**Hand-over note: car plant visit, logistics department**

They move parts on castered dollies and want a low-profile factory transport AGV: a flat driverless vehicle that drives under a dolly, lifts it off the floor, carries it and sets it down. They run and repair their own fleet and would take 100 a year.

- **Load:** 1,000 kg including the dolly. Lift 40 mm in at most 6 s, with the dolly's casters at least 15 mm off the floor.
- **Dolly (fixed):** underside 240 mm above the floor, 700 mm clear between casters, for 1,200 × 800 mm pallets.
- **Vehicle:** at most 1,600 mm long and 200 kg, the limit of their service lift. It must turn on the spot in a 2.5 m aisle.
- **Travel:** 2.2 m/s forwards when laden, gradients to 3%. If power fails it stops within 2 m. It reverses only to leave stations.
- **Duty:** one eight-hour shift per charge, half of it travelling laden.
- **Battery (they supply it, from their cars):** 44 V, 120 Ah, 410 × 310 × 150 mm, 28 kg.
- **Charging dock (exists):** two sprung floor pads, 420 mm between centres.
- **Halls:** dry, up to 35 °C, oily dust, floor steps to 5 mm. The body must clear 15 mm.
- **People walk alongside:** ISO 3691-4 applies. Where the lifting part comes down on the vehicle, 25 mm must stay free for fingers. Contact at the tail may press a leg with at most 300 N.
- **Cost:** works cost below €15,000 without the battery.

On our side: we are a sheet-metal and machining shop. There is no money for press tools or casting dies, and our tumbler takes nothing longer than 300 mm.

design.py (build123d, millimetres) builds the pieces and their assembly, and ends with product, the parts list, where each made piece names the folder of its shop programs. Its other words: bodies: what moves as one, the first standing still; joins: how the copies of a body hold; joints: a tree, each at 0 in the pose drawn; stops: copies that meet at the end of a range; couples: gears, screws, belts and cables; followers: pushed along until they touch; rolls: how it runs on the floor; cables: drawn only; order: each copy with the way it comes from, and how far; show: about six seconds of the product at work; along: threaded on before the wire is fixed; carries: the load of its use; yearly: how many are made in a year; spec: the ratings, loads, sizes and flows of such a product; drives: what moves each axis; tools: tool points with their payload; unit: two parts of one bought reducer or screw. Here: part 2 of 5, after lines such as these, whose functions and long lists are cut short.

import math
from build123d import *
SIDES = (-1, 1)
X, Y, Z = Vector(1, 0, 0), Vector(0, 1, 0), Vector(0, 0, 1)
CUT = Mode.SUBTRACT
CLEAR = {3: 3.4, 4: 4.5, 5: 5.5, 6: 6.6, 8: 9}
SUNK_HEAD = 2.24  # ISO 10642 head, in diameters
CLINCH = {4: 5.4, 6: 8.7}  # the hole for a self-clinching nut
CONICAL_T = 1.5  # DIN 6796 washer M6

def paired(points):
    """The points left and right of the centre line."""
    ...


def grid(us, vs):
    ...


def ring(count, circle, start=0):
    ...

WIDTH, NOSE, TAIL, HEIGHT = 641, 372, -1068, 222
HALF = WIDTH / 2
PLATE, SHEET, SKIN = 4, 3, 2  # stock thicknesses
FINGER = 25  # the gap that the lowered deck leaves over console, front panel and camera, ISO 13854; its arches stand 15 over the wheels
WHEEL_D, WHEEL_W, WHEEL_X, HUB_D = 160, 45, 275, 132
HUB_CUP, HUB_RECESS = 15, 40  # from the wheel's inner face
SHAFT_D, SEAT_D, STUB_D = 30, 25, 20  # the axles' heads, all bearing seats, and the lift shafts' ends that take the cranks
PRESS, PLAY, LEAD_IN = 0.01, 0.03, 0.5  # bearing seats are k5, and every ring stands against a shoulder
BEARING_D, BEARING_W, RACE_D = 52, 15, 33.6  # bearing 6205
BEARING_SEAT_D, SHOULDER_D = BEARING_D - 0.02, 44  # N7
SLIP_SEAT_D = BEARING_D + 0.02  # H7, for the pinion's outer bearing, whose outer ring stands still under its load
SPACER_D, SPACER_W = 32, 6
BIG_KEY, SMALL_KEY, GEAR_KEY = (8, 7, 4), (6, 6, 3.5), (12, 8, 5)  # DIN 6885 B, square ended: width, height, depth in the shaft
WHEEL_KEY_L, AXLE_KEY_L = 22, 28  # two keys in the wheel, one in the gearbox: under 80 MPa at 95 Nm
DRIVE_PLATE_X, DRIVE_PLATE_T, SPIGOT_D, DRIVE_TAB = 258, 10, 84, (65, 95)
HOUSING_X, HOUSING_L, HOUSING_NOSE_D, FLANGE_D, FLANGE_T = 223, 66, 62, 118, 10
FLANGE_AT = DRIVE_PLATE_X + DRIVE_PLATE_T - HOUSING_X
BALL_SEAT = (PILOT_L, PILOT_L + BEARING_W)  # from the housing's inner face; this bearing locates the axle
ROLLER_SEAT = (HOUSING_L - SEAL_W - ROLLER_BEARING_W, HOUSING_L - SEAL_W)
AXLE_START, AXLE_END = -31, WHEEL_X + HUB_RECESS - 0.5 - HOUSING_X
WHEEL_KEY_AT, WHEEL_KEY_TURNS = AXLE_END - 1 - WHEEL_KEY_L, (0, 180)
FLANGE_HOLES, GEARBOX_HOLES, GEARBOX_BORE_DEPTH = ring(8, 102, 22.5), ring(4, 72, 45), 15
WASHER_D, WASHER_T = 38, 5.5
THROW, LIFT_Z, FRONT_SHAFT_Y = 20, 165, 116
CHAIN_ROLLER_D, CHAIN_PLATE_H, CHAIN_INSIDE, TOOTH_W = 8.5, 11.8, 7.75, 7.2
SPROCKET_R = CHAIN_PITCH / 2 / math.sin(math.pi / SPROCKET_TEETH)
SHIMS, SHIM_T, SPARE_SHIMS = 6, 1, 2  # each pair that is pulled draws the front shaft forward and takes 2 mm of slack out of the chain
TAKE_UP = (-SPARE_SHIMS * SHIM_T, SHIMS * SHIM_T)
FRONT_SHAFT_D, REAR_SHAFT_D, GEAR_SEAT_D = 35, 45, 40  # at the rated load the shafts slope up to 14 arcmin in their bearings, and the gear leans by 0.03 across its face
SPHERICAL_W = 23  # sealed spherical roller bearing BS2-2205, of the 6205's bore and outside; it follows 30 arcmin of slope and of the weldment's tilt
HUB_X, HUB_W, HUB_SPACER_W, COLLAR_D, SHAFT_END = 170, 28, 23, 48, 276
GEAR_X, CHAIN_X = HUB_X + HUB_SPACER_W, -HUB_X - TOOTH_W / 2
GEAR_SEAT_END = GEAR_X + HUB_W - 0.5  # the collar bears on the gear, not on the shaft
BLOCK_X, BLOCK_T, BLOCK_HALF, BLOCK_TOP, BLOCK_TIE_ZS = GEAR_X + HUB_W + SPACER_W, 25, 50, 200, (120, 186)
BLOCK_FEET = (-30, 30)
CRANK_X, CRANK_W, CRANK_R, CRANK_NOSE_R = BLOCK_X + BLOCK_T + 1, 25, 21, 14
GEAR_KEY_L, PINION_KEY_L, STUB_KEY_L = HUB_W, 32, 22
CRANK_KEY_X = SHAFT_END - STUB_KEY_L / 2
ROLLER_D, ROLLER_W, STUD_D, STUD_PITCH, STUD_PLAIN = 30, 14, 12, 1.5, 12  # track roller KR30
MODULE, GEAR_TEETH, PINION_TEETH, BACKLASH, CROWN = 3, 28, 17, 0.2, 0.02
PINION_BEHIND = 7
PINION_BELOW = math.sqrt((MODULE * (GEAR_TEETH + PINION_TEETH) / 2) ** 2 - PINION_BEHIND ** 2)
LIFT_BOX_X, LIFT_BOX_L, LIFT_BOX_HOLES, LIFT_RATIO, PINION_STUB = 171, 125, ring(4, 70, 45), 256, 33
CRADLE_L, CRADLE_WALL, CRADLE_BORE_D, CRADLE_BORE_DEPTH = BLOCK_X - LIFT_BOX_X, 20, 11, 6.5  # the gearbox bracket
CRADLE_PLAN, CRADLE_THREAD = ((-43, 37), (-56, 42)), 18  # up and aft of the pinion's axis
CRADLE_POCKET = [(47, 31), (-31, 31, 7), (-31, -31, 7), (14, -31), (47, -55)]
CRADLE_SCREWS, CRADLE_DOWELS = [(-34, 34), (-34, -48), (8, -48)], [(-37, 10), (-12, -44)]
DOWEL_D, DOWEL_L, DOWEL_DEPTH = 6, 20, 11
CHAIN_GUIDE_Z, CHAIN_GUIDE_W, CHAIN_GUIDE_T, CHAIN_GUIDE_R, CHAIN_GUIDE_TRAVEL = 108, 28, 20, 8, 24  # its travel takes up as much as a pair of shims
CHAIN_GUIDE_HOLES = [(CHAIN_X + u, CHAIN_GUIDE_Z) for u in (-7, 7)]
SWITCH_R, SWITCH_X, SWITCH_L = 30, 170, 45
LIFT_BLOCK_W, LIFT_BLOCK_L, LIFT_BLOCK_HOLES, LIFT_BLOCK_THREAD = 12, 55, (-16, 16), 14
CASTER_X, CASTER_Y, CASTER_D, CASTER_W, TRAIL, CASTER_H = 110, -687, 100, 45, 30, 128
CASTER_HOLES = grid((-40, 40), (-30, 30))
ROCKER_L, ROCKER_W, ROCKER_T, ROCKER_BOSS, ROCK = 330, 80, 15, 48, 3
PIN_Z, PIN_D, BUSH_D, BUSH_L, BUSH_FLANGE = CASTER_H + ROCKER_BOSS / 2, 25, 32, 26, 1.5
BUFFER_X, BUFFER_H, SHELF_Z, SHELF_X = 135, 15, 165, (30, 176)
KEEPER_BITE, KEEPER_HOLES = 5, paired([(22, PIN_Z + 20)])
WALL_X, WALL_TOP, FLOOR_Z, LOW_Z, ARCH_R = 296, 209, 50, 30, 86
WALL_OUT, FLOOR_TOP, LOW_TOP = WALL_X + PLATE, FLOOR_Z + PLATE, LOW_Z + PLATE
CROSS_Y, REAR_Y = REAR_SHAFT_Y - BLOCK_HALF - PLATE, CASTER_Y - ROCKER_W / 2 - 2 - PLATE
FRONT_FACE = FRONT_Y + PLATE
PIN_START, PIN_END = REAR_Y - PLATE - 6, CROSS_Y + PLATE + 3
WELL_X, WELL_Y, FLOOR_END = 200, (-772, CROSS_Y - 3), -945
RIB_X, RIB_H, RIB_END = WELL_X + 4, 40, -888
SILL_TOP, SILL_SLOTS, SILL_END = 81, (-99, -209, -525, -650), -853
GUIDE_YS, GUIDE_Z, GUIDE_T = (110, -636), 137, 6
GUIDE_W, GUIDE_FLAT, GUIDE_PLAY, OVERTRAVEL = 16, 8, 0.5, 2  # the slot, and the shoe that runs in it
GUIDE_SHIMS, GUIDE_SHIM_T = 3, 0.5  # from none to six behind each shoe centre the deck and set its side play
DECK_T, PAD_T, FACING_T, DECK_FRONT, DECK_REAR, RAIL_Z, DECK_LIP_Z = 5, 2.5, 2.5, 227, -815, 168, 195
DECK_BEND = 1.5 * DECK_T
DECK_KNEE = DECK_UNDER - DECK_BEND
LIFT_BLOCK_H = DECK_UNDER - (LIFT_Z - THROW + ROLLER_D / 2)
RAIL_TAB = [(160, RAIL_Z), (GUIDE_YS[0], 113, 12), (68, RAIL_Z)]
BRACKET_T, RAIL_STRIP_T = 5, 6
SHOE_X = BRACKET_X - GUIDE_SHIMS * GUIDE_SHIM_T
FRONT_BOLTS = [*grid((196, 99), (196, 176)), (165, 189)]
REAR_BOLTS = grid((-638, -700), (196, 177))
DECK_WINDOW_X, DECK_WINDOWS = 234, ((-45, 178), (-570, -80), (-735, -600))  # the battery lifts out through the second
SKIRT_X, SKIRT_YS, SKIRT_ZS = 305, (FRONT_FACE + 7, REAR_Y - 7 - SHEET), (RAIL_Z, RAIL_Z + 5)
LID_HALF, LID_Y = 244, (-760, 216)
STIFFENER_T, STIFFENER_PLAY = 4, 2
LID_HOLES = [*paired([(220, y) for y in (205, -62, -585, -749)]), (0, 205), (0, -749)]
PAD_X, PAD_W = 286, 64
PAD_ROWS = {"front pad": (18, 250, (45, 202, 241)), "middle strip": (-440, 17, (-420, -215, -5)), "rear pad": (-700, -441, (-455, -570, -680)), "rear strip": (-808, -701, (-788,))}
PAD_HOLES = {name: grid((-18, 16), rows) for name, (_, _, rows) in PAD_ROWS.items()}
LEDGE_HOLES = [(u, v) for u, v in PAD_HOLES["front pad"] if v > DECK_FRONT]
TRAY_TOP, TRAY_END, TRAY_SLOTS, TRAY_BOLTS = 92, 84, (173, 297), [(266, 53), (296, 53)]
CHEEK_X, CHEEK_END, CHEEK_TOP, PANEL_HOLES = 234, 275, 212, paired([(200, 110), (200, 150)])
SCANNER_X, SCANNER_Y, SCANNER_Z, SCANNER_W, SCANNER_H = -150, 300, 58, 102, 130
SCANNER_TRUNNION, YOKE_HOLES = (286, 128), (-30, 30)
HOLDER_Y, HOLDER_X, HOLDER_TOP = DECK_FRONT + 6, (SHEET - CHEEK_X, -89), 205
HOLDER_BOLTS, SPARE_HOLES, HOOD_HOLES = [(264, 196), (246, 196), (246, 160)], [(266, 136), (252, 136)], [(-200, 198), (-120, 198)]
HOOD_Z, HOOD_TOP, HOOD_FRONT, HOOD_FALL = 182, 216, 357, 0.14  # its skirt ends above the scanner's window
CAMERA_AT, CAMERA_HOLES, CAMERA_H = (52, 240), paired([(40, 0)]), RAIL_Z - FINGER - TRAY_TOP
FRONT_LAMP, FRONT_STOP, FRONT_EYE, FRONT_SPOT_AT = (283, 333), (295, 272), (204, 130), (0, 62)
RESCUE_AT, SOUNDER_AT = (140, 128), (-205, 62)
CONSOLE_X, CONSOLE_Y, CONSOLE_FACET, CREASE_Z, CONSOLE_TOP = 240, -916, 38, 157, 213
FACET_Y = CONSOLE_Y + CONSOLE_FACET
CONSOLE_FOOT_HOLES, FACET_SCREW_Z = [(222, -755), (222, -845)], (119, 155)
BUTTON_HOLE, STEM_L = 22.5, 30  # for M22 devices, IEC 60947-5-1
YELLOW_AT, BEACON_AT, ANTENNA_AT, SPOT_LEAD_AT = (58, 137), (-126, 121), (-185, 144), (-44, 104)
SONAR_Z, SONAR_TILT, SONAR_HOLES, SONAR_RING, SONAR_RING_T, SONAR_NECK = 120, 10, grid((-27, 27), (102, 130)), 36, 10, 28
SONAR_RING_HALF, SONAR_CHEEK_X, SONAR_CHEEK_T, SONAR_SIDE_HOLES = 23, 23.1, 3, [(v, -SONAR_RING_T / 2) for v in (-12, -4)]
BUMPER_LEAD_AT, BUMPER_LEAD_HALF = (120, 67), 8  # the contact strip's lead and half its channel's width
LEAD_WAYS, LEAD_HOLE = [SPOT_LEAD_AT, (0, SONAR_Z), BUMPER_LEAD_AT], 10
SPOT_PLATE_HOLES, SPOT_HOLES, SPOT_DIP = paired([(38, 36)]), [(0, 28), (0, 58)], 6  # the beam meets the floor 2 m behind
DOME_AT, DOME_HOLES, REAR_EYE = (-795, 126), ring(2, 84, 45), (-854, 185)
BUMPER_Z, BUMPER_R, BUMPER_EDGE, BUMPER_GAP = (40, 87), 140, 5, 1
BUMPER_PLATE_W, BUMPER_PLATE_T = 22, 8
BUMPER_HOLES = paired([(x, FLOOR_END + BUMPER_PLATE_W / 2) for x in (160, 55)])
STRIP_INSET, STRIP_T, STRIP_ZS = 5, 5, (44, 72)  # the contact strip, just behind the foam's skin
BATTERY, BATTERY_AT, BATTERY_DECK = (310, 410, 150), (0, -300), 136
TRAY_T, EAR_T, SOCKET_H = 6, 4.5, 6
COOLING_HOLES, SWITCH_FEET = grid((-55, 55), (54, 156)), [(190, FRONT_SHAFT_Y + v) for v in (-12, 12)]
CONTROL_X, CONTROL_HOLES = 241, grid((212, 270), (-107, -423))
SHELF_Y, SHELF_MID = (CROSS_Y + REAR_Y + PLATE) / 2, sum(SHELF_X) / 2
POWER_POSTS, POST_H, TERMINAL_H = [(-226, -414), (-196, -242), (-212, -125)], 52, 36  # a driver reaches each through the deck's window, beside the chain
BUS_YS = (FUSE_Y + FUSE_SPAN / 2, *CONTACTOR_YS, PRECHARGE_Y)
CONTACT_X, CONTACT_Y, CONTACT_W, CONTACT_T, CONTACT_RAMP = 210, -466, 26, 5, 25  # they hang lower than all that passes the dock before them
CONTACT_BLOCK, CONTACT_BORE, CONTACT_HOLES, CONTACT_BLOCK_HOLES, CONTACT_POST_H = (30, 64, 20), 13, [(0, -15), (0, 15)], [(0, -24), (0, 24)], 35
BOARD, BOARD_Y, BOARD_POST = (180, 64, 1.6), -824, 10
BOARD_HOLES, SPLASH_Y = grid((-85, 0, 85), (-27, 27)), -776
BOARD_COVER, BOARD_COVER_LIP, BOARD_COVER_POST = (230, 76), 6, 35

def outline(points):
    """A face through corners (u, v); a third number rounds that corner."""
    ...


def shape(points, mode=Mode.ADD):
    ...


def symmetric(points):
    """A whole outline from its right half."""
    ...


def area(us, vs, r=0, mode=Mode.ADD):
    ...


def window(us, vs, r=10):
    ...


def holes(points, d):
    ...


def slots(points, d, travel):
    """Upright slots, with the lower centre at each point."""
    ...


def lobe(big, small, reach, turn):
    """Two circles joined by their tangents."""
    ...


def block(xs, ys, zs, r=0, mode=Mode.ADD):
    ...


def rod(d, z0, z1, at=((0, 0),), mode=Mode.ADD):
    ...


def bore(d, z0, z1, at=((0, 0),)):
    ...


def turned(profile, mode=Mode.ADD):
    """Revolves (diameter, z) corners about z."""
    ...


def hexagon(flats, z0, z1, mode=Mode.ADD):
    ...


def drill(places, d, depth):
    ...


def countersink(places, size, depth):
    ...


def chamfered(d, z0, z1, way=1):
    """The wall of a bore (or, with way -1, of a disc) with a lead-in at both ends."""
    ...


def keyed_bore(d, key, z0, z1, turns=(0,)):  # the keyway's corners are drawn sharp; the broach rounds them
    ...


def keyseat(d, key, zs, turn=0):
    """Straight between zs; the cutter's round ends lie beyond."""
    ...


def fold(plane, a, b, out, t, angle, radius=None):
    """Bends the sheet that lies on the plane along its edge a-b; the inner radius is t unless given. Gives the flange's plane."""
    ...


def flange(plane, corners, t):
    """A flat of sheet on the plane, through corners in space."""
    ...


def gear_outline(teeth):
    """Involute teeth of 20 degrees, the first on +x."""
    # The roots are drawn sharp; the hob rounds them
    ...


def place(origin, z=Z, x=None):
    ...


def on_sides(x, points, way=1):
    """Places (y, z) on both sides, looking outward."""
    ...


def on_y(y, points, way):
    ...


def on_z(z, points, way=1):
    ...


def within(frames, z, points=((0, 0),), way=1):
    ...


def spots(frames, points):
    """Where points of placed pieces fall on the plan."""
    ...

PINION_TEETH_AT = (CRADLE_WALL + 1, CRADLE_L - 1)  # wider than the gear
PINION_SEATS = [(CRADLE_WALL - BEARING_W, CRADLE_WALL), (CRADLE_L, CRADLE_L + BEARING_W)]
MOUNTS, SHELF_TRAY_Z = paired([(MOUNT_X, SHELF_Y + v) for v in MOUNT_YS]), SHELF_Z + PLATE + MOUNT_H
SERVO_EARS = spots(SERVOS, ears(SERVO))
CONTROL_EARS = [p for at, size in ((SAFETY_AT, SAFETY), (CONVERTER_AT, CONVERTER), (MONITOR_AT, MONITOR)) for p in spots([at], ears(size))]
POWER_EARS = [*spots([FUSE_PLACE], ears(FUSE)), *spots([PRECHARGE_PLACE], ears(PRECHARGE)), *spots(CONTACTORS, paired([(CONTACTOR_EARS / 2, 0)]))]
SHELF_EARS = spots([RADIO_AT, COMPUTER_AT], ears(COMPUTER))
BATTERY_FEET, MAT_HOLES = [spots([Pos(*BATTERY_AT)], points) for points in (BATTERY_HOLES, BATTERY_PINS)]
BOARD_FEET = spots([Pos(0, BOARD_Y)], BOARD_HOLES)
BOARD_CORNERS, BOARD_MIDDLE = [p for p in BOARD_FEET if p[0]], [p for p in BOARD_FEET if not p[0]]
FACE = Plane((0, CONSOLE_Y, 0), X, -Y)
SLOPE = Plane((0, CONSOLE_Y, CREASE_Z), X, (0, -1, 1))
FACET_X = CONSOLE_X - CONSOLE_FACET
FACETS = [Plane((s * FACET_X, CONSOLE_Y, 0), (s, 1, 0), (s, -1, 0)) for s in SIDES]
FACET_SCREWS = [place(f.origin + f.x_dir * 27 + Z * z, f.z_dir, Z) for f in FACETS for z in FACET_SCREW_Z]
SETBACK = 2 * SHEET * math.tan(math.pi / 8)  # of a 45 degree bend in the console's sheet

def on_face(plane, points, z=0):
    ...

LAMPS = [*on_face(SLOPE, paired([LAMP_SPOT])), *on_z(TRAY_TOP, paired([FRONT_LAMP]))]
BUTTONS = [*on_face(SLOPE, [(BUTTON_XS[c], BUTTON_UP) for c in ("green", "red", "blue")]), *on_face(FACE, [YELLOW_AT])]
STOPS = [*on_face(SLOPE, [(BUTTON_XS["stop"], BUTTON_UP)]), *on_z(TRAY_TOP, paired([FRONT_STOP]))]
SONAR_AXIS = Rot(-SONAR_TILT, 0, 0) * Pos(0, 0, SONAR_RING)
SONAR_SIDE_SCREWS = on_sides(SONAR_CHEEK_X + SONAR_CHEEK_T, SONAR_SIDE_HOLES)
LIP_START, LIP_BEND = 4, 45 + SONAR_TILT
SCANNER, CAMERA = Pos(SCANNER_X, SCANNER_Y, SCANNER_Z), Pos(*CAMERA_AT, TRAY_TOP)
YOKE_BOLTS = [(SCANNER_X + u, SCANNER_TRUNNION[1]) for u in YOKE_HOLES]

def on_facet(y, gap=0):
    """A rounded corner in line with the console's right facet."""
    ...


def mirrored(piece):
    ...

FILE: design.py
def make_pad_ledge():  # welded to the deck's front bend, under the pad's nose
    outer = DECK_BEND + DECK_T
    root = DECK_FRONT - outer + math.sqrt(outer ** 2 - (outer - SHEET) ** 2)
    with BuildPart() as p:
        with BuildSketch():
            area((-PAD_W / 2 + 5, PAD_W / 2 - 7), (root, PAD_ROWS["front pad"][1] - 2))
            holes(LEDGE_HOLES, 4)
        extrude(amount=-SHEET)
    return p.part


def make_deck_cover():
    return carrier((-LID_HALF, LID_HALF), LID_Y, PAD_T, (LID_HOLES, CLEAR[4]))


def make_cover_stiffener():
    """Bonded under the cover, in the window over the battery: a hard step of 1.65 kN then sags the cover by 3 of the 6 mm that are free."""
    half, (rear, front) = DECK_WINDOW_X - STIFFENER_PLAY, DECK_WINDOWS[1]
    with BuildPart() as p:
        with BuildSketch():
            area((-half, half), (rear + STIFFENER_PLAY, front - STIFFENER_PLAY), 10)
        extrude(amount=-STIFFENER_T)
    return p.part


def deck_strip(name, t=PAD_T, hole=CLEAR[4], end=NOSE):
    start, front, _ = PAD_ROWS[name]
    with BuildPart() as p:
        with BuildSketch():
            area((-PAD_W / 2 - 1, PAD_W / 2 - 1), (start, min(front, end)), 2)
            holes([(u, v) for u, v in PAD_HOLES[name] if v < end], hole)
        extrude(amount=t)
    return p.part


def make_front_pad():
    return deck_strip("front pad")


def make_rear_pad():
    return deck_strip("rear pad")


def make_middle_strip():
    return deck_strip("middle strip")


def make_rear_strip():
    return deck_strip("rear strip")


def make_front_facing():  # the rubber keeps the load from sliding in a hard stop; the screws' heads lie below its face
    return deck_strip("front pad", FACING_T, 9, DECK_FRONT)


def make_rear_facing():
    return deck_strip("rear pad", FACING_T, 9)


def make_front_guide_bracket():  # behind the rail's tab
    top = DECK_KNEE - 0.5
    with BuildPart() as p:
        with BuildSketch(Plane.YZ):
            shape([(208, top, 3), (208, RAIL_Z, 3), *RAIL_TAB[:2], (86, RAIL_Z - 23), (86, top, 3)])
            holes(FRONT_BOLTS, 6)
            holes([(GUIDE_YS[0], GUIDE_Z)], CLEAR[6])
        extrude(amount=BRACKET_T)
    return p.part


def make_rear_guide_bracket():
    top = DECK_KNEE - 0.5
    with BuildPart() as p:
        with BuildSketch(Plane.YZ):
            shape([(-618, top, 3), (-618, 122, 10), (-652, 122, 10), (-696, RAIL_Z), (-720, RAIL_Z + 1), (-738, SKIRT_ZS[1], 3), (-738, top, 3)])
            holes(REAR_BOLTS, 6)
            holes([(GUIDE_YS[1], GUIDE_Z)], CLEAR[6])
        extrude(amount=BRACKET_T)
    return p.part


def make_bolt_plate():
    (front, high), (rear, low) = REAR_BOLTS[0], REAR_BOLTS[-1]
    with BuildPart() as p:
        with BuildSketch(Plane.YZ):
            area((rear - 8, front + 8), (low - 8, high + 8), 7)
            for zs in ((low - 20, low - 2), (high + 2, high + 20)):
                window((rear + 11, front - 11), zs, 5)
            holes(REAR_BOLTS, CLEAR[6])
        extrude(amount=SKIN)
    return p.part


SHOE_D, SHOE_LEAD, SHOE_FLANGE, SHOE_L = 25, 1.5, SHOE_X - WALL_OUT - GUIDE_T - GUIDE_PLAY, SHOE_X - WALL_OUT - GUIDE_PLAY - 0.3
SHOE_RIM = [(SHOE_D - 2 * SHOE_LEAD, 0), (SHOE_D, -SHOE_LEAD)]


def make_guide_shoe():
    """Its flats take the load's braking, and hold it while its screw is tightened."""
    # Pushed home, it sits in its slot by its own weight and stands 2 mm back from the bracket that comes down past its chamfer
    with BuildPart() as p:
        turned([(0, 0), *SHOE_RIM, (SHOE_D, -SHOE_FLANGE), (0, -SHOE_FLANGE)])
        with BuildSketch(Plane.XY.offset(-SHOE_FLANGE)):
            SlotCenterToCenter(GUIDE_FLAT, GUIDE_W - 0.2, rotation=90)
        extrude(amount=SHOE_FLANGE - SHOE_L)
        bore(6, -SHOE_L, 0)
    return p.part


def make_guide_shim():  # slipped in from below, between shoe and bracket; with the play used up, the deck still passes the chassis at 2.5 mm
    return carrier((-10, 10), (-10, 10), GUIDE_SHIM_T, ([(0, 0)], CLEAR[6]))


def make_lift_block():  # the roller runs on its hardened underside
    with BuildPart() as p:
        Box(LIFT_BLOCK_W, LIFT_BLOCK_L, LIFT_BLOCK_H, align=(Align.CENTER, Align.CENTER, Align.MAX))
        bore(6, -LIFT_BLOCK_THREAD, 0, [(0, v) for v in LIFT_BLOCK_HOLES])
    return p.part


# ======== Nose

def make_nose_tray():  # its corner seams stay open, not welded and ground
    top, knee = Plane.XY.offset(TRAY_TOP - PLATE), TRAY_TOP - 2 * PLATE
    edge, front, skirt = HALF - 2 * PLATE, NOSE - 2 * PLATE, HALF - PLATE - 0.5
    notch, well = (SCANNER_X - 38, SCANNER_X + 18), SCANNER_W / 2 + 3
    with BuildPart() as p:
        with BuildSketch(top):
            shape(symmetric([(edge - 3, front), (edge - 3, front - 3), (edge, front - 3), (edge, TRAY_END), (WALL_OUT + GUIDE_T + 1, TRAY_END), (WALL_OUT + GUIDE_T + 1, FRONT_FACE + 1)]))
            window((SCANNER_X - well, SCANNER_X + well), (SCANNER_Y - well - SOCKET_H, SCANNER_Y + well - 2), 3)
            holes([(SCANNER_X, SCANNER_Y)], 2 * well)
            window(notch, (SCANNER_Y, NOSE), 0)
            holes(paired([FRONT_LAMP, FRONT_STOP]), BUTTON_HOLE)
            holes([CAMERA_AT], 20)
            holes(spots([CAMERA], CAMERA_HOLES), CLEAR[5])
        extrude(amount=PLATE)
        for s in SIDES:
            fold(top, (s * edge, TRAY_END), (s * edge, front - 3), (s, 0), PLATE, -90)
            with BuildSketch(Plane.YZ.offset(s * (HALF - PLATE))):
                shape([(TRAY_END, knee), (TRAY_END, 62, 40), (TRAY_END - 7, LOW_Z, 3), (NOSE, LOW_Z), (NOSE, knee)])
                slots([(y, 50) for y in TRAY_SLOTS], CLEAR[6], 6)
            extrude(amount=s * PLATE)
        for xs in ((3 - edge, notch[0]), (notch[1], edge - 3)):
            fold(top, (xs[0], front), (xs[1], front), (0, 1), PLATE, -90)
        with BuildSketch(Plane.XZ.offset(-NOSE)):
            shape(symmetric([(skirt, knee), (skirt, LOW_Z), (312, LOW_Z), (304, LOW_TOP), (255, LOW_TOP), (247, LOW_Z)]))
            slots(paired(TRAY_BOLTS), CLEAR[6], 7)
            holes([FRONT_SPOT_AT], BUTTON_HOLE)
        extrude(amount=PLATE)
    return p.part


def make_front_panel():
    back, edge, foot, top = Plane.XZ.offset(-FRONT_FACE - SHEET), CHEEK_X - 2 * SHEET, TRAY_TOP + 0.5, RAIL_Z - FINGER
    start = FRONT_FACE + 2 * SHEET
    cheeks = {-1: [(CHEEK_END, CHEEK_TOP, 4), (HOLDER_Y + 1, CHEEK_TOP, 3), (HOLDER_Y + 1, top, 3)], 1: [(CHEEK_END, 105), (235, top, 10)]}
    with BuildPart() as p:
        with BuildSketch(back):
            shape(symmetric([(edge, foot), (edge, top), (edge - 4, top), (edge - 4, WALL_TOP, 3)]))
            holes(PANEL_HOLES, CLEAR[6])
            holes([RESCUE_AT], BUTTON_HOLE)
        extrude(amount=SHEET)
        for s in SIDES:
            fold(back, (s * edge, foot), (s * edge, top), (s, 0), SHEET, -90)
            with BuildSketch(Plane.YZ.offset(s * (CHEEK_X - SHEET))):
                shape([(start, foot), (CHEEK_END, foot), *cheeks[s], (start, top)])
                holes([FRONT_EYE], CLEAR[8])
                if s < 0:
                    holes(HOLDER_BOLTS, CLEAR[6])
                    holes(SPARE_HOLES, CLEAR[5])
            extrude(amount=s * SHEET)
    return p.part


def make_scanner_bracket():
    back, zs = Plane.XZ.offset(-HOLDER_Y - SHEET), (TRAY_TOP + 1, HOLDER_TOP)
    edges = (HOLDER_X[0] + 2 * SHEET, HOLDER_X[1] - 2 * SHEET)
    with BuildPart() as p:
        with BuildSketch(back):
            area(edges, zs)
            holes(YOKE_BOLTS, CLEAR[5])
            holes(HOOD_HOLES, CLEAR[3])
        extrude(amount=SHEET)
        for s, edge, x in zip(SIDES, edges, HOLDER_X):
            fold(back, (edge, zs[0]), (edge, zs[1]), (s, 0), SHEET, -90)
            with BuildSketch(Plane.YZ.offset(x)):
                area((HOLDER_Y + 2 * SHEET, CHEEK_END), zs)
                if s < 0:
                    holes(HOLDER_BOLTS, CLINCH[6])
            extrude(amount=-s * SHEET)
    return p.part


def make_scanner_yoke():
    back, edge, reach = Plane.XZ.offset(-SHEET), SCANNER_W / 2 - SHEET, SCANNER_TRUNNION[0] - HOLDER_Y - SHEET
    with BuildPart() as p:
        with BuildSketch(back):
            Rectangle(2 * edge, 40)
            holes([(u, 0) for u in YOKE_HOLES], CLEAR[5])
        extrude(amount=SHEET)
        for s in SIDES:
            fold(back, (s * edge, -20), (s * edge, 20), (s, 0), SHEET, -90)
            with BuildSketch(Plane.YZ.offset(s * SCANNER_W / 2)):
                shape([(2 * SHEET, -20), (reach + 14, -20, 14), (reach + 14, 20, 14), (2 * SHEET, 20)])
                holes([(reach, 0), (reach, 12)], CLEAR[5])
            extrude(amount=s * SHEET)
    return p.part


def make_scanner_hood():
    (left, right), bevel, roof = HOLDER_X, 24, Plane((0, HOLDER_Y, HOOD_TOP), X, (0, HOOD_FALL, 1))

    def plan(rear, inset):
        cut = bevel - 0.6 * inset
        return [(left + inset, rear), (right - inset, rear), (right - inset, HOOD_FRONT - inset - cut, 8), (right - inset - cut, HOOD_FRONT - inset, 8),
                (left + inset + cut, HOOD_FRONT - inset, 8), (left + inset, HOOD_FRONT - inset - cut, 8)]

    with BuildPart() as room:
        extrude(Pos(0, 0, HOOD_Z) * outline(plan(CHEEK_END, SHEET)), HEIGHT - HOOD_Z, dir=Z)
        split(bisect_by=roof.offset(-SHEET), keep=Keep.BOTTOM)
    with BuildPart() as seam:
        extrude(Pos(0, 0, HOOD_Z) * (outline(plan(CHEEK_END, -1)) - outline(plan(HOLDER_Y, 0.8))), HEIGHT - HOOD_Z, dir=Z)
        split(bisect_by=roof.offset(-SHEET - 1), keep=Keep.BOTTOM)
        split(bisect_by=roof.offset(-SHEET - 2), keep=Keep.TOP)
    with BuildPart() as p:
        extrude(Pos(0, 0, HOOD_Z) * outline(plan(HOLDER_Y, 0)), HEIGHT - HOOD_Z, dir=Z)
        split(bisect_by=roof, keep=Keep.BOTTOM)
        chamfer(p.faces().sort_by(Axis.Z)[-1].edges(), 1.5)
        add([room.part, seam.part], mode=CUT)
        block((left, right), (HOLDER_Y, CHEEK_END + 0.5), (HOOD_Z, HOLDER_TOP), mode=CUT)
        block((HOOD_HOLES[0][0] - 8, HOOD_HOLES[1][0] + 8), (HOLDER_Y + SHEET, HOLDER_Y + 14), (HOOD_HOLES[0][1] - 6, HOLDER_TOP))
        drill(on_y(HOLDER_Y + SHEET, HOOD_HOLES, -1), 2.3, 9)
    return p.part


# ======== Console and bumper

def under_slope(y):
    """The height of an edge that clears the console's slope."""
    return CREASE_Z + y - CONSOLE_Y - SHEET * math.sqrt(2) - 0.6


def make_console_panel():  # the seams above the facets stay open, not welded and ground
    face, foot = FACE.offset(-SHEET), FLOOR_TOP + 0.5
    edge, crease, relief = FACET_X - SETBACK, CREASE_Z - SETBACK, 3
    slope_l = (CONSOLE_TOP - CREASE_Z) * math.sqrt(2) - 2 * SETBACK
    with BuildPart() as p:
        with BuildSketch(face):
            shape(symmetric([(edge, foot), (edge, crease - relief), (edge - relief, crease - relief), (edge - relief, crease)]))
            holes([YELLOW_AT, BEACON_AT], BUTTON_HOLE)
            holes([ANTENNA_AT], 6.5)
            holes(LEAD_WAYS, LEAD_HOLE)
            holes(SONAR_HOLES, CLINCH[4])
        extrude(amount=SHEET)
        for s, facet in zip(SIDES, FACETS):
            wing = fold(face, (s * edge, foot), (s * edge, crease - relief), (s, 0), SHEET, -45)
            near, far = facet.origin + facet.x_dir * SETBACK, Vector(s * CONSOLE_X, FACET_Y, 0)
            flange(wing, [near + Z * foot, far + Z * foot, far + Z * under_slope(FACET_Y), near + Z * (crease - relief)], SHEET)
        slope = fold(face, (relief - edge, crease), (edge - relief, crease), (0, 1), SHEET, -45)
        with BuildSketch(slope):
            shape(symmetric([(edge - relief, 0), (edge - relief, 2), (FACET_X + (2 + SETBACK) / math.sqrt(2), 2), (CONSOLE_X, CONSOLE_FACET * math.sqrt(2) - SETBACK), (CONSOLE_X, slope_l)]))
        extrude(amount=SHEET)
        roof = fold(slope, (-CONSOLE_X, slope_l), (CONSOLE_X, slope_l), (0, 1), SHEET, -45)
        with BuildSketch(roof):
            area((-CONSOLE_X, CONSOLE_X), (0, DECK_REAR - 3 - roof.origin.Y))
        extrude(amount=SHEET)
        drill([*LAMPS[:2], *BUTTONS[:3], STOPS[0]], BUTTON_HOLE, SHEET)
        drill(on_face(SLOPE, SPOT_PLATE_HOLES), CLINCH[4], SHEET)
        countersink(FACET_SCREWS, 4, SHEET)
    return p.part


def make_right_console_cheek():
    wall, knee, top = Plane.YZ.offset(CONSOLE_X - SHEET), FLOOR_TOP + 2 * SHEET, CONSOLE_TOP - SHEET - 0.5
    start, lip = FACET_Y + SHEET * math.sqrt(2) + SETBACK, DECK_LIP_Z - FINGER
    step, low = SKIRT_YS[1] - 7, SKIRT_ZS[1] - FINGER  # under the deck's lip and skirt it leaves room for a finger
    with BuildPart() as p:
        with BuildSketch(wall):
            shape([(REAR_Y - 0.5, knee), (start + 4, knee), (start + 4, knee + 3), (start, knee + 3), (start, 190), (start + 3, 190), (start + 3, under_slope(start + 3)),
                   (start + 3 + top - under_slope(start + 3), top), (DECK_REAR - 3, top), (DECK_REAR - 3, lip, 2), (step, lip, 2), (step, low, 2), (REAR_Y - 0.5, low)])
            holes([DOME_AT], 16)
            holes([(DOME_AT[0] + u, DOME_AT[1] + v) for u, v in ring(4, 2 * math.hypot(*DOME_HOLES[0]), 45)], CLEAR[4])
            holes([REAR_EYE], CLEAR[8])
        extrude(amount=SHEET)
        tongue = fold(wall, (start, knee + 3), (start, 190), (-1, 0), SHEET, -45)
        near, far = [Vector(q.X, q.Y, 0) for q in (tongue.origin, tongue.origin + tongue.y_dir * 36)]
        flange(tongue, [near + Z * (knee + 3), far + Z * (knee + 3), far + Z * 164, near + Z * 190], SHEET)
        drill(within(FACET_SCREWS[2:], -SHEET), CLINCH[4], SHEET)
        fold(wall, (start + 4, knee), (REAR_Y - 0.5, knee), (0, -1), SHEET, -90)
        with BuildSketch(Plane.XY.offset(FLOOR_TOP)):
            area((RIB_X + 2 * PLATE, CONSOLE_X - 2 * SHEET), (start + 4, REAR_Y - 0.5))
            holes(CONSOLE_FOOT_HOLES, CLINCH[6])
        extrude(amount=SHEET)
    return p.part


def make_left_console_cheek():
    return mirrored(make_right_console_cheek())


def make_spot_bracket():
    with BuildPart() as p:
        with BuildSketch():
            shape(symmetric([(30, LIP_START), (30, LIP_START + 3), (46, LIP_START + 3, 2), (46, 46, 3)]))
            holes(SPOT_PLATE_HOLES, CLEAR[4])
        extrude(amount=SHEET)
        lip = fold(Plane.XY, (-30, LIP_START), (30, LIP_START), (0, -1), SHEET, LIP_BEND)
        with BuildSketch(lip):
            shape(symmetric([(30, 0), (30, 10), (20, 70, 3)]))
            holes(SPOT_HOLES, CLEAR[4])
        extrude(amount=SHEET)
    return p.part


def make_sonar_holder():
    low, base, shelf = -31, 5, 8
    with BuildPart() as p:
        with BuildSketch():
            area((-33, 33), (low, 17), 3)
            holes([(u, v - SONAR_Z) for u, v in SONAR_HOLES], CLEAR[4])
            holes([(0, 0)], 16)
        extrude(amount=base)
        for s in SIDES:  # the cheeks carry the sonar's ring
            with BuildSketch(Plane.YZ.offset(s * SONAR_CHEEK_X)):
                shape([(-13, base), (-13, SONAR_RING + 2, 4), (6, SONAR_RING, 4), (6, base)])
            extrude(amount=s * SONAR_CHEEK_T)
        drill([SONAR_AXIS * at for at in SONAR_SIDE_SCREWS], CLEAR[3], SONAR_CHEEK_T)
        with BuildSketch(Plane.XZ.offset(-low)):
            shape(symmetric([(30, 0), (30, 40), (18, 68, 4)]))
        extrude(amount=-shelf)
    return p.part


def make_sonar_ring():
    half = SONAR_RING_HALF
    with BuildPart() as p:
        with BuildSketch():
            shape(symmetric([(half, -half, 3), (half, half, 16)]))
            holes([(0, 0)], 30.5)
        extrude(amount=-SONAR_RING_T)
        drill(on_sides(half, SONAR_SIDE_HOLES), 2.3, 6.8)
    return p.part


BUMPER_PLAN = symmetric([on_facet(CONSOLE_Y, BUMPER_GAP), on_facet(FACET_Y, BUMPER_GAP), (CONSOLE_X + BUMPER_GAP, SILL_END), (HALF, SILL_END), (HALF, TAIL, BUMPER_R)])
BUMPER_POCKET = symmetric([(CONSOLE_X + BUMPER_GAP, SILL_END + 30), on_facet(FACET_Y, BUMPER_GAP), on_facet(FLOOR_END, BUMPER_GAP)])
BUMPER_PLATE_PLAN = symmetric([(*on_facet(FLOOR_END + BUMPER_PLATE_W)[:2], 3), on_facet(FLOOR_END)])
STRIP_PLAN = [corner for inset, way in ((STRIP_INSET, 1), (STRIP_INSET + STRIP_T, -1))
              for corner in symmetric([(HALF - inset, SILL_END - 15), (HALF - inset, TAIL + inset, BUMPER_R - inset)])[::way]]


def bumper_skin():
    with BuildPart() as p:
        with BuildSketch(Plane.XY.offset(BUMPER_Z[0])):
            shape(BUMPER_PLAN)
        extrude(amount=BUMPER_Z[1] - BUMPER_Z[0])
        fillet([e for e in p.edges().group_by(Axis.Z)[-1] if abs(e.center().X) > HALF - 1 or e.center().Y < CONSOLE_Y - 30], BUMPER_EDGE)
    return p.part


def make_bumper():
    """Soft polyurethane foam, 60 kg/m3 and 15 kPa, under a sprayed-in skin. Behind the contact strip it gives 65 mm at the sides and 105 at the tail.

    Backing down 3% at 0.2 m/s, the laden vehicle stops in 30 mm: 5 to close the strip, 12 in 60 ms of response and 13 of braking; a leg then bears under 250 N."""
    lead_x, lead_z = BUMPER_LEAD_AT
    with BuildPart() as p:
        add(bumper_skin())
        for plan, top in ((BUMPER_POCKET, FLOOR_TOP), (BUMPER_PLATE_PLAN, FLOOR_TOP + BUMPER_PLATE_T), (STRIP_PLAN, STRIP_ZS[1])):  # for the floor's tail, the plate and the strip
            with BuildSketch(Plane.XY.offset(BUMPER_Z[0])):
                shape(plan)
            extrude(amount=top - BUMPER_Z[0], mode=CUT)
        block((lead_x - BUMPER_LEAD_HALF, lead_x + BUMPER_LEAD_HALF), (TAIL + STRIP_INSET + STRIP_T, CONSOLE_Y), (BUMPER_Z[0], lead_z + BUMPER_LEAD_HALF), mode=CUT)  # for the strip's lead
    return p.part


def make_bumper_plate():
    with BuildPart() as p:
        with BuildSketch():
            shape(BUMPER_PLATE_PLAN)
            holes(BUMPER_HOLES, 6)
        extrude(amount=BUMPER_PLATE_T)
    return p.part


def contact_strip():
    with BuildPart() as p:
        with BuildSketch():
            shape(STRIP_PLAN)
        extrude(amount=STRIP_ZS[1] - STRIP_ZS[0])
    return p.part


# ======== Wheel drives

HUB_CUP_D, HUB_RECESS_D = 122, 42
HUB_RIB_D, HUB_RIB_AT = 146, 5.5  # the rib locks the tread, and draws the heat out of it
HUB_RIB_FLANK = [(HUB_D, HUB_RIB_AT), (HUB_RIB_D - 2, HUB_RIB_AT), (HUB_RIB_D, HUB_RIB_AT + 1)]
HUB_RIB = [*HUB_RIB_FLANK, *[(d, WHEEL_W - z) for d, z in reversed(HUB_RIB_FLANK)]]
HUB_RIM = [*chamfered(HUB_D, 0, WHEEL_W, -1)[:2], *HUB_RIB, *chamfered(HUB_D, 0, WHEEL_W, -1)[2:]]


def make_wheel_hub():
    with BuildPart() as p:
        turned([*HUB_RIM, (HUB_RECESS_D, WHEEL_W), (HUB_RECESS_D, HUB_RECESS), (0, HUB_RECESS), (0, HUB_CUP), (HUB_CUP_D, HUB_CUP), (HUB_CUP_D, 0)])
        keyed_bore(SEAT_D, BIG_KEY, HUB_CUP, HUB_RECESS, WHEEL_KEY_TURNS)
    return p.part


def make_tyre():  # polyurethane of 92 Shore A, moulded onto the blasted and primed rim; 378 kg press it in by 6%
    with BuildPart() as p:
        turned([(HUB_D, LEAD_IN), (WHEEL_D - 1, LEAD_IN, 4), (WHEEL_D, WHEEL_W / 2 - 8), (WHEEL_D, WHEEL_W / 2 + 8), (WHEEL_D - 1, WHEEL_W - LEAD_IN, 4), (HUB_D, WHEEL_W - LEAD_IN), *HUB_RIB[::-1]])
    return p.part


def make_end_washer():
    with BuildPart() as p:
        turned([(0, 0), *chamfered(WASHER_D, 0, WASHER_T, -1), (0, WASHER_T)])
        countersink([Pos(0, 0, WASHER_T)], 8, WASHER_T)
    return p.part


AXLE_INNER = [(SHAFT_D - 2, AXLE_START), (SHAFT_D - PLAY, AXLE_START + 1), (SHAFT_D - PLAY, BALL_SEAT[0])]
AXLE_SEATS = [(SEAT_D + PRESS, *BALL_SEAT), (SEAT_D - 0.1, BALL_SEAT[1], ROLLER_SEAT[0]), (SEAT_D + PRESS, *ROLLER_SEAT), (SEAT_D - PRESS, ROLLER_SEAT[1], AXLE_END - 1)]
AXLE_KEYSEAT, WHEEL_KEYSEAT = (AXLE_START - 2, AXLE_START + AXLE_KEY_L), (WHEEL_KEY_AT, AXLE_END + 2)
END_THREAD = 18

def make_axle():  # the end screw clamps wheel, spacers and both inner rings against its head
    with BuildPart() as p:
        turned([(0, AXLE_START), *AXLE_INNER, *[(d, z) for d, *zs in AXLE_SEATS for z in zs], (SEAT_D - 2, AXLE_END), (0, AXLE_END)])
        keyseat(SHAFT_D, BIG_KEY, AXLE_KEYSEAT)
        for turn in WHEEL_KEY_TURNS:
            keyseat(SEAT_D, BIG_KEY, WHEEL_KEYSEAT, turn)
        bore(8, AXLE_END - END_THREAD, AXLE_END)
    return p.part


HOUSING_SPIGOT = [(SPIGOT_D - 4, 0), (SPIGOT_D - 2, 1), (SPIGOT_D - 2, FLANGE_AT - 13), (SPIGOT_D - 0.05, FLANGE_AT - 11), (SPIGOT_D - 0.05, FLANGE_AT), (FLANGE_D - 1, FLANGE_AT), (FLANGE_D, FLANGE_AT + 0.5)]
HOUSING_NOSE = [(HOUSING_NOSE_D - 2, HOUSING_L), (HOUSING_NOSE_D, HOUSING_L - 1), (HOUSING_NOSE_D, FLANGE_AT + FLANGE_T), (FLANGE_D - 1, FLANGE_AT + FLANGE_T), (FLANGE_D, FLANGE_AT + FLANGE_T - 0.5)]
HOUSING_BORE = [*chamfered(BEARING_SEAT_D, 0, HOUSING_L)[:2], (BEARING_SEAT_D, BALL_SEAT[1]), (SHOULDER_D, BALL_SEAT[1]),
                (SHOULDER_D, ROLLER_SEAT[0]), (BEARING_SEAT_D, ROLLER_SEAT[0]), *chamfered(BEARING_SEAT_D, 0, HOUSING_L)[2:]]


def make_axle_housing():  # each bearing goes in from its own end, against its own shoulder
    with BuildPart() as p:
        turned([*HOUSING_SPIGOT, *HOUSING_NOSE[::-1], *HOUSING_BORE[::-1]])
        bore(CLEAR[8], FLANGE_AT, FLANGE_AT + FLANGE_T, FLANGE_HOLES)
        bore(CLEAR[5], 0, FLANGE_AT, GEARBOX_HOLES)
        bore(9, FLANGE_AT + FLANGE_T - GEARBOX_BORE_DEPTH, FLANGE_AT + FLANGE_T, GEARBOX_HOLES)
    return p.part


SPACER_BORE, BEARING_GAP = SEAT_D + 0.1, ROLLER_SEAT[0] - BALL_SEAT[1]


def sleeve(outer, inner, length):
    with BuildPart() as p:
        turned([*chamfered(outer, 0, length, -1), *chamfered(inner, 0, length)[::-1]])
    return p.part


def make_spacer_ring():
    return sleeve(SPACER_D, SPACER_BORE, SPACER_W)


def make_bearing_spacer():
    return sleeve(SHAFT_D, SPACER_BORE, BEARING_GAP)


# ======== Lift

SHAFT_TIP = [(STUB_D - 2, SHAFT_END), (STUB_D - PLAY, SHAFT_END - 1), (STUB_D - PLAY, CRANK_X), (SEAT_D - 1, CRANK_X), (SEAT_D + PRESS, CRANK_X - 1)]
FRONT_SHAFT_HALF, SPROCKET_END = [[*SHAFT_TIP, (SEAT_D + PRESS, HUB_X), (d - 1, HUB_X), (d, HUB_X - LEAD_IN)] for d in (FRONT_SHAFT_D, REAR_SHAFT_D)]
GEAR_END = [*SHAFT_TIP, (SEAT_D + PRESS, GEAR_SEAT_END), (GEAR_SEAT_D - 1, GEAR_SEAT_END), (GEAR_SEAT_D + PRESS, GEAR_SEAT_END - LEAD_IN), (GEAR_SEAT_D + PRESS, GEAR_X), (REAR_SHAFT_D, GEAR_X)]
HUB_KEYSEATS, STUB_KEYSEATS = [[(s * start, s * end) for s in SIDES] for start, end in ((HUB_X, GEAR_X + HUB_W), (SHAFT_END - STUB_KEY_L, SHAFT_END + 2))]
SPROCKET_KEYSEAT, GEAR_KEYSEAT = (-HUB_X, -HUB_X - HUB_W), (GEAR_SEAT_END - GEAR_KEY_L, GEAR_SEAT_END + 2)


def crank_shaft(left, right, keyseats):
    with BuildPart() as p:
        turned([(0, SHAFT_END), *right, *[(d, -z) for d, z in reversed(left)], (0, -SHAFT_END)])
        for d, key, zs in (*keyseats, *[(STUB_D, SMALL_KEY, zs) for zs in STUB_KEYSEATS]):
            keyseat(d, key, zs)
    return p.part


def make_front_lift_shaft():
    return crank_shaft(FRONT_SHAFT_HALF, FRONT_SHAFT_HALF, [(SEAT_D, BIG_KEY, zs) for zs in HUB_KEYSEATS])


def make_lift_shaft():  # the driven one stays thick under its gear
    return crank_shaft(SPROCKET_END, GEAR_END, [(SEAT_D, BIG_KEY, SPROCKET_KEYSEAT), (GEAR_SEAT_D, GEAR_KEY, GEAR_KEYSEAT)])


def make_hub_spacer():
    return sleeve(SPACER_D, SPACER_BORE, HUB_SPACER_W)


COLLAR_RIM = [*chamfered(COLLAR_D, 0, SPACER_W / 2, -1), (SPACER_D, SPACER_W / 2), *chamfered(SPACER_D, 0, SPACER_W, -1)[2:]]


def make_gear_collar():  # between the gear's face and the bearing's inner ring
    with BuildPart() as p:
        turned([*COLLAR_RIM, *chamfered(SPACER_BORE, 0, SPACER_W)[::-1]])
    return p.part


def make_crank():
    with BuildPart() as p:
        with BuildSketch():
            lobe(CRANK_R, CRANK_NOSE_R, THROW, 180)
            holes([(-THROW, 0)], STUD_D)
        extrude(amount=CRANK_W)
        keyed_bore(STUB_D, SMALL_KEY, 0, CRANK_W)
        drill([place((CRANK_R, 0, CRANK_KEY_X - CRANK_X), X)], 5, CRANK_R - STUB_D / 2)
    return p.part


def make_switch_cam():
    with BuildPart() as p:
        with BuildSketch():
            lobe(CRANK_R, 8, SWITCH_R, 90)
        extrude(amount=HUB_W)
        keyed_bore(SEAT_D, BIG_KEY, 0, HUB_W)
    return p.part


def make_lift_gear():
    with BuildPart() as p:
        extrude(gear_outline(GEAR_TEETH), HUB_W, dir=Z)
        keyed_bore(GEAR_SEAT_D, GEAR_KEY, 0, HUB_W)
    return p.part


PINION_INNER = [(SEAT_D - 2, -PINION_STUB), (SEAT_D - PLAY, 1 - PINION_STUB), (SEAT_D - PLAY, PINION_SEATS[0][0] - 1), (SEAT_D + PRESS, PINION_SEATS[0][0] - 1),
                (SEAT_D + PRESS, CRADLE_WALL), (SPACER_D, CRADLE_WALL), (SPACER_D, PINION_TEETH_AT[0])]
PINION_OUTER = [(SEAT_D - 1, PINION_SEATS[1][1]), (SEAT_D + PRESS, PINION_SEATS[1][1] - LEAD_IN), (SEAT_D + PRESS, CRADLE_L), (SPACER_D, CRADLE_L), (SPACER_D, PINION_TEETH_AT[1])]
PINION_KEYSEAT = (-PINION_STUB - 2, PINION_KEY_L - PINION_STUB)


def make_lift_pinion():  # one with its shaft, which runs in a bearing on either side and ends in the gearbox's hollow output
    # Its flanks are crowned by CROWN, so that they bear in their middle as the gear's shaft bends; they are drawn straight
    with BuildPart() as p:
        turned([(0, -PINION_STUB), *PINION_INNER, *PINION_OUTER[::-1], (0, PINION_SEATS[1][1])])
        extrude(Pos(0, 0, PINION_TEETH_AT[0]) * gear_outline(PINION_TEETH), PINION_TEETH_AT[1] - PINION_TEETH_AT[0], dir=Z)
        keyseat(SEAT_D, BIG_KEY, PINION_KEYSEAT)
    return p.part


FOOT_THREAD, TIE_THREAD = 15, 22
PINION_IN_BLOCK = (-PINION_BELOW, PINION_BEHIND)
SHAFT_SEAT, PINION_SEAT = ((0, 0), BEARING_SEAT_D, SPHERICAL_W), (PINION_IN_BLOCK, SLIP_SEAT_D, BEARING_W)  # centre, diameter and depth


def block_plan(floor):
    return [(floor - LIFT_Z, -BLOCK_HALF), (BLOCK_TOP - LIFT_Z, -BLOCK_HALF, 3), (BLOCK_TOP - LIFT_Z, BLOCK_HALF, 3), (floor - LIFT_Z, BLOCK_HALF)]


def block_taps(floor, ties):
    """The mouths of the M8 holes in foot and edges, each with its depth."""
    return [*[(place((floor - LIFT_Z, v, BLOCK_T / 2), -X), FOOT_THREAD) for v in BLOCK_FEET], *[(place((z - LIFT_Z, s * BLOCK_HALF, BLOCK_T / 2), Y * s), ties) for s, z in grid(SIDES, BLOCK_TIE_ZS)]]


def bearing_block(floor, ties=FOOT_THREAD, seats=(SHAFT_SEAT,)):
    with BuildPart() as p:
        with BuildSketch():
            shape(block_plan(floor))
        extrude(amount=BLOCK_T)
        for centre, d, depth in seats:
            with Locations(*on_z(0, [centre], -1)):
                CounterSinkHole(d / 2, d / 2 + LEAD_IN, depth, 90)
            bore(SHOULDER_D, 0, BLOCK_T, [centre])
        for mouth, depth in block_taps(floor, ties):
            drill([mouth], 8, depth)
    return p.part


def make_front_bearing_block():
    return bearing_block(LOW_TOP, TIE_THREAD)


def make_rear_bearing_block():
    return bearing_block(FLOOR_TOP)


def round_pinion(points):
    return spots([Pos(*PINION_IN_BLOCK)], points)


def make_gear_block():  # both seats are bored in one set-up, and so fix the gears' centres; it slides over the pinion's bearing
    with BuildPart() as p:
        add(bearing_block(FLOOR_TOP, seats=[SHAFT_SEAT, PINION_SEAT]))
        bore(CLEAR[8], 0, BLOCK_T, round_pinion(CRADLE_SCREWS))
        bore(DOWEL_D + PRESS, 0, BLOCK_T, round_pinion(CRADLE_DOWELS))
    return p.part


def make_gearbox_bracket():  # dowelled to the gear block; its bore holds the pinion's inner bearing and the gearbox's pilot
    with BuildPart() as p:
        block(*CRADLE_PLAN, (0, CRADLE_L))
        with BuildSketch(Plane.XY.offset(CRADLE_WALL)):
            shape(CRADLE_POCKET)
        extrude(amount=CRADLE_L, mode=CUT)
        turned([(0, 0), *chamfered(BEARING_SEAT_D, 0, CRADLE_WALL), (0, CRADLE_WALL)], CUT)
        bore(CLEAR[6], 0, CRADLE_WALL, LIFT_BOX_HOLES)
        bore(CRADLE_BORE_D, CRADLE_WALL - CRADLE_BORE_DEPTH, CRADLE_WALL, LIFT_BOX_HOLES)
        bore(8, CRADLE_L - CRADLE_THREAD, CRADLE_L, CRADLE_SCREWS)
        bore(DOWEL_D - 2 * PRESS, CRADLE_L - DOWEL_DEPTH, CRADLE_L, CRADLE_DOWELS)
    return p.part


def make_chain_shim():  # a fork, pulled up by its eye once the block's screws are slackened
    with BuildPart() as p:
        with BuildSketch(Plane.XZ):
            area((-BLOCK_T / 2, BLOCK_T / 2), (BLOCK_TIE_ZS[0] - 15, WALL_TOP - 2), 1)
            slots([(0, BLOCK_TIE_ZS[0] - 20)], CLEAR[8], BLOCK_TIE_ZS[1] - BLOCK_TIE_ZS[0] + 20)
            holes([(0, BLOCK_TOP + 3)], 3.5)
        extrude(amount=SHIM_T)
    return p.part


def make_switch_bracket():
    web, ys, knee = Plane.YZ.offset(SWITCH_X), (FRONT_SHAFT_Y - 42, FRONT_SHAFT_Y + 42), LOW_TOP + 2 * SHEET
    with BuildPart() as p:
        with BuildSketch(web):
            shape([(ys[0], knee), (ys[1], knee), (ys[1], LIFT_Z + 13, 5), (ys[0], LIFT_Z + 13, 5)])
            slots([(FRONT_SHAFT_Y, LIFT_Z)], FRONT_SHAFT_D + 4, 30)
            holes([(FRONT_SHAFT_Y + s * SWITCH_R, LIFT_Z) for s in SIDES], 12.3)
        extrude(amount=SHEET)
        fold(web, (ys[0], knee), (ys[1], knee), (0, -1), SHEET, 90)
        with BuildSketch(Plane.XY.offset(LOW_TOP)):
            area((SWITCH_X + 2 * SHEET, SWITCH_X + 30), ys)
            slots([(x, y - TAKE_UP[1]) for x, y in SWITCH_FEET], CLEAR[4], TAKE_UP[1] - TAKE_UP[0])  # it follows the shaft
        extrude(amount=SHEET)
    return p.part


def make_chain_guide():  # set up against the slack run; it stands at its lowest
    top, low = LIFT_Z - SPROCKET_R - CHAIN_PLATE_H / 2, CHAIN_GUIDE_Z - CHAIN_GUIDE_TRAVEL
    with BuildPart() as p:
        with BuildSketch(Plane.YZ.offset(CHAIN_X)):
            shape([(0, low - 8), (0, top, CHAIN_GUIDE_R), (-CHAIN_GUIDE_T, top, CHAIN_GUIDE_R), (-CHAIN_GUIDE_T, low - 8)])
        extrude(amount=CHAIN_GUIDE_W / 2, both=True)
        with BuildSketch(Plane.XZ):
            with Locations(*[(x, z - CHAIN_GUIDE_TRAVEL / 2) for x, z in CHAIN_GUIDE_HOLES]):
                SlotCenterToCenter(CHAIN_GUIDE_TRAVEL, CLEAR[4], rotation=90)
        extrude(amount=CHAIN_GUIDE_T, mode=CUT)
    return p.part


# ======== Rocker

def make_rocker():
    with BuildPart() as p:
        with BuildSketch(Plane.XZ):
            shape(symmetric([(ROCKER_L / 2, 0), (ROCKER_L / 2, ROCKER_T), (ROCKER_BOSS / 2, ROCKER_T), (ROCKER_BOSS / 2, ROCKER_BOSS)]))
        extrude(amount=ROCKER_W / 2, both=True)
        with Locations(*on_y(-ROCKER_W / 2, [(0, ROCKER_BOSS / 2)], -1), *on_y(ROCKER_W / 2, [(0, ROCKER_BOSS / 2)], 1)):
            CounterSinkHole(BUSH_D / 2, BUSH_D / 2 + LEAD_IN, ROCKER_W, 90)
        bore(8, 0, ROCKER_T, paired([(CASTER_X + u, v) for u, v in CASTER_HOLES]))
        bore(6, 0, ROCKER_T, paired([(BUFFER_X, 0)]))
    return p.part


BUSH_SEAT, BUSH_BORE = BUSH_D + 0.08, PIN_D + 0.1  # the bore closes to H8 as the bush is pressed in
ROCKER_BUSH = [(BUSH_D - 1, -BUSH_L), (BUSH_SEAT, 1 - BUSH_L), (BUSH_SEAT, 0), (40, 0), (40, BUSH_FLANGE)]


def make_rocker_bush():
    with BuildPart() as p:
        turned([*ROCKER_BUSH, *chamfered(BUSH_BORE, -BUSH_L, BUSH_FLANGE)[::-1]])
    return p.part


PIN_L, PIN_RUN, KEEPER_AT = PIN_END - PIN_START, PIN_D - 0.05, REAR_Y - PLATE / 2 - PIN_START


def make_rocker_pin():
    with BuildPart() as p:
        turned([(0, 0), (PIN_RUN - 2, 0), (PIN_RUN, 1), (PIN_RUN, PIN_L - 1), (PIN_RUN - 2, PIN_L), (0, PIN_L)])
        block((PIN_D / 2 - KEEPER_BITE, PIN_D), (-PIN_D, PIN_D), (KEEPER_AT - PLATE / 2 - 0.2, KEEPER_AT + PLATE / 2 + 0.2), mode=CUT)
    return p.part


SLEEVE_L, SLEEVE_BORE = CROSS_Y - CASTER_Y - ROCKER_W / 2 - 2, PIN_D + 0.2


def make_rocker_sleeve():
    return sleeve(BUSH_D, SLEEVE_BORE, SLEEVE_L)


def make_keeper_plate():
    with BuildPart() as p:
        with BuildSketch(Plane.XZ):
            area((-32, 32), (PIN_Z + PIN_D / 2 - KEEPER_BITE + 0.1, KEEPER_HOLES[0][1] + 10), 2)
            holes(KEEPER_HOLES, CLEAR[4])
        extrude(amount=PLATE)
    return p.part


# ======== Carriers of the electrics

def carrier(xs, ys, t, *patterns):
    with BuildPart() as p:
        with BuildSketch():
            area(xs, ys, 4)
            for points, d in patterns:
                holes(points, d)
        extrude(amount=t)
    return p.part


def make_cooling_plate():
    return carrier((-165, 165), (45, 165), TRAY_T, (COOLING_HOLES, CLEAR[4]), (SERVO_EARS, 4))


def make_control_tray():
    return carrier((202, 280), (-433, -97), TRAY_T, (CONTROL_HOLES, CLEAR[4]), (CONTROL_EARS, 4))


def make_power_plate():
    return carrier((-264, -186), (-423, -114), TRAY_T, (POWER_POSTS, CLEAR[4]), (POWER_EARS, 4))


def make_power_cover():
    return carrier((-280, -189), (-486, -114), SHEET, (POWER_POSTS, CLEAR[4]))


def make_computer_tray():  # on rubber mounts; it roofs the casters' well
    return carrier((-190, 190), (SHELF_Y - 63, SHELF_Y + 63), PLATE, (MOUNTS, CLEAR[4]), (SHELF_EARS, 4))


def make_battery_mat():
    return carrier(*[(c - size / 2, c + size / 2) for c, size in zip(BATTERY_AT, BATTERY)], SHEET, (BATTERY_FEET, CLEAR[8]), (MAT_HOLES, CLEAR[4]))


def make_busbar():
    return carrier((-9, 9), (BUS_YS[0] - 9, BUS_YS[-1] + 9), SHEET, ([(0, y) for y in BUS_YS], CLEAR[6]))


def make_contact_block():  # it only insulates: the post passes through it free
    with BuildPart() as p:
        with BuildSketch():
            Rectangle(*CONTACT_BLOCK[:2])
            holes([(0, 0)], CONTACT_BORE)
            holes([*CONTACT_HOLES, *CONTACT_BLOCK_HOLES], 4)
        extrude(amount=CONTACT_BLOCK[2])
    return p.part


def make_charging_contact():  # a ski that rides onto the dock's sprung pad from either end
    sole, w, half = Plane.XY.offset(-CONTACT_T), CONTACT_W / 2, CONTACT_BLOCK[1] / 2 + 1
    with BuildPart() as p:
        with BuildSketch(sole):
            area((-w, w), (-half, half))
        extrude(amount=CONTACT_T)
        for s in SIDES:
            with BuildSketch(fold(sole, (-w, s * half), (w, s * half), (0, s), CONTACT_T, CONTACT_RAMP)):
                shape(symmetric([(w, 0), (w, 22, 6)]))
            extrude(amount=CONTACT_T)
        countersink(on_z(-CONTACT_T, [(0, 0)], -1), 6, CONTACT_T)
        countersink(on_z(-CONTACT_T, CONTACT_HOLES, -1), 4, CONTACT_T)
    return p.part


def make_console_tray():  # its wall keeps the casters' spray off the board
    foot, start = Plane.XY.offset(FLOOR_TOP), SPLASH_Y - 2 * SHEET
    with BuildPart() as p:
        with BuildSketch(foot):
            shape(symmetric([(WELL_X - 6, start), (WELL_X - 6, start - 16), (110, start - 16, 5), (110, BOARD_Y - 37, 5)]))
            holes(BOARD_FEET, CLEAR[3])
        extrude(amount=SHEET)
        fold(foot, (6 - WELL_X, start), (WELL_X - 6, start), (0, 1), SHEET, 90)
        with BuildSketch(Plane.XZ.offset(-SPLASH_Y)):
            shape(symmetric([(WELL_X - 6, FLOOR_TOP + 2 * SHEET), (WELL_X - 6, 112, 5)]))
        extrude(amount=SHEET)
    return p.part


def make_board_cover():  # what drips through the slot behind the deck runs off it, clear of the board
    half, edge = BOARD_COVER[0] / 2, BOARD_COVER[1] / 2
    with BuildPart() as p:
        with BuildSketch():
            Rectangle(*BOARD_COVER)
            holes([(x, y - BOARD_Y) for x, y in BOARD_CORNERS], CLEAR[3])
        extrude(amount=SKIN)
        for s in SIDES:
            with BuildSketch(fold(Plane.XY, (-half, s * edge), (half, s * edge), (0, s), SKIN, -90)):
                area((-half, half), (0, BOARD_COVER_LIP))
            extrude(amount=SKIN)
    return p.part


def make_console_board():
    with BuildPart() as p:
        with BuildSketch():
            Rectangle(*BOARD[:2])
            holes(BOARD_HOLES, 3.2)
        extrude(amount=BOARD[2])
    return p.part


# ======== Standard parts

def shank(d, length):
    return [(d, 0), (d, d / 10 - length), (0.8 * d, -length), (0, -length)]


def cap_screw(d, length):
    head, key = {3: (5.5, 2.5), 4: (7, 3), 5: (8.5, 4), 6: (10, 5), 8: (13, 6)}[d]
    with BuildPart() as p:
        turned([(0, d), (0.9 * head, d), (head, 0.9 * d), (head, 0), *shank(d, length)])
        hexagon(key, 0.45 * d, d, CUT)
    return p.part


def button_screw(d, length):
    head, key, high = 1.9 * d if d < 6 else 1.75 * d, {3: 2, 4: 2.5, 5: 3, 6: 4, 8: 5}[d], 0.55 * d
    with BuildPart() as p:
        turned([(0, high), (0.42 * head, high), (0.8 * head, 0.68 * high, 0.6 * d), (head, 0.15 * high), (head, 0), *shank(d, length)])
        hexagon(key, 0.4 * high, high, CUT)
    return p.part


def sunk_screw(d, length):
    sink = (SUNK_HEAD - 1) * d / 2
    with BuildPart() as p:
        turned([(0, 0), (SUNK_HEAD * d, 0), (d, -sink), *shank(d, length)[1:]])
        hexagon({4: 2.5, 5: 3, 6: 4, 8: 5}[d], -0.44 * d, 0, CUT)
    return p.part


def terminal_screw(d, length):
    """A button head over a captive conical spring washer, drawn flat."""
    with BuildPart() as p:
        add(Pos(0, 0, CONICAL_T) * button_screw(d, length))
        rod(14, 0, CONICAL_T)
    return p.part


def set_screw(d, length):
    with BuildPart() as p:
        turned([(0, 0), *shank(d, length)])
        hexagon(d / 2, -d / 2, 0, CUT)
    return p.part


def tapping_screw():
    with BuildPart() as p:
        turned([(0, 2.4), (3.6, 2.4), (5.5, 1.4), (5.5, 0), (2.9, 0), (2.9, -7.2), (0.6, -9.5), (0, -9.5)])
    return p.part
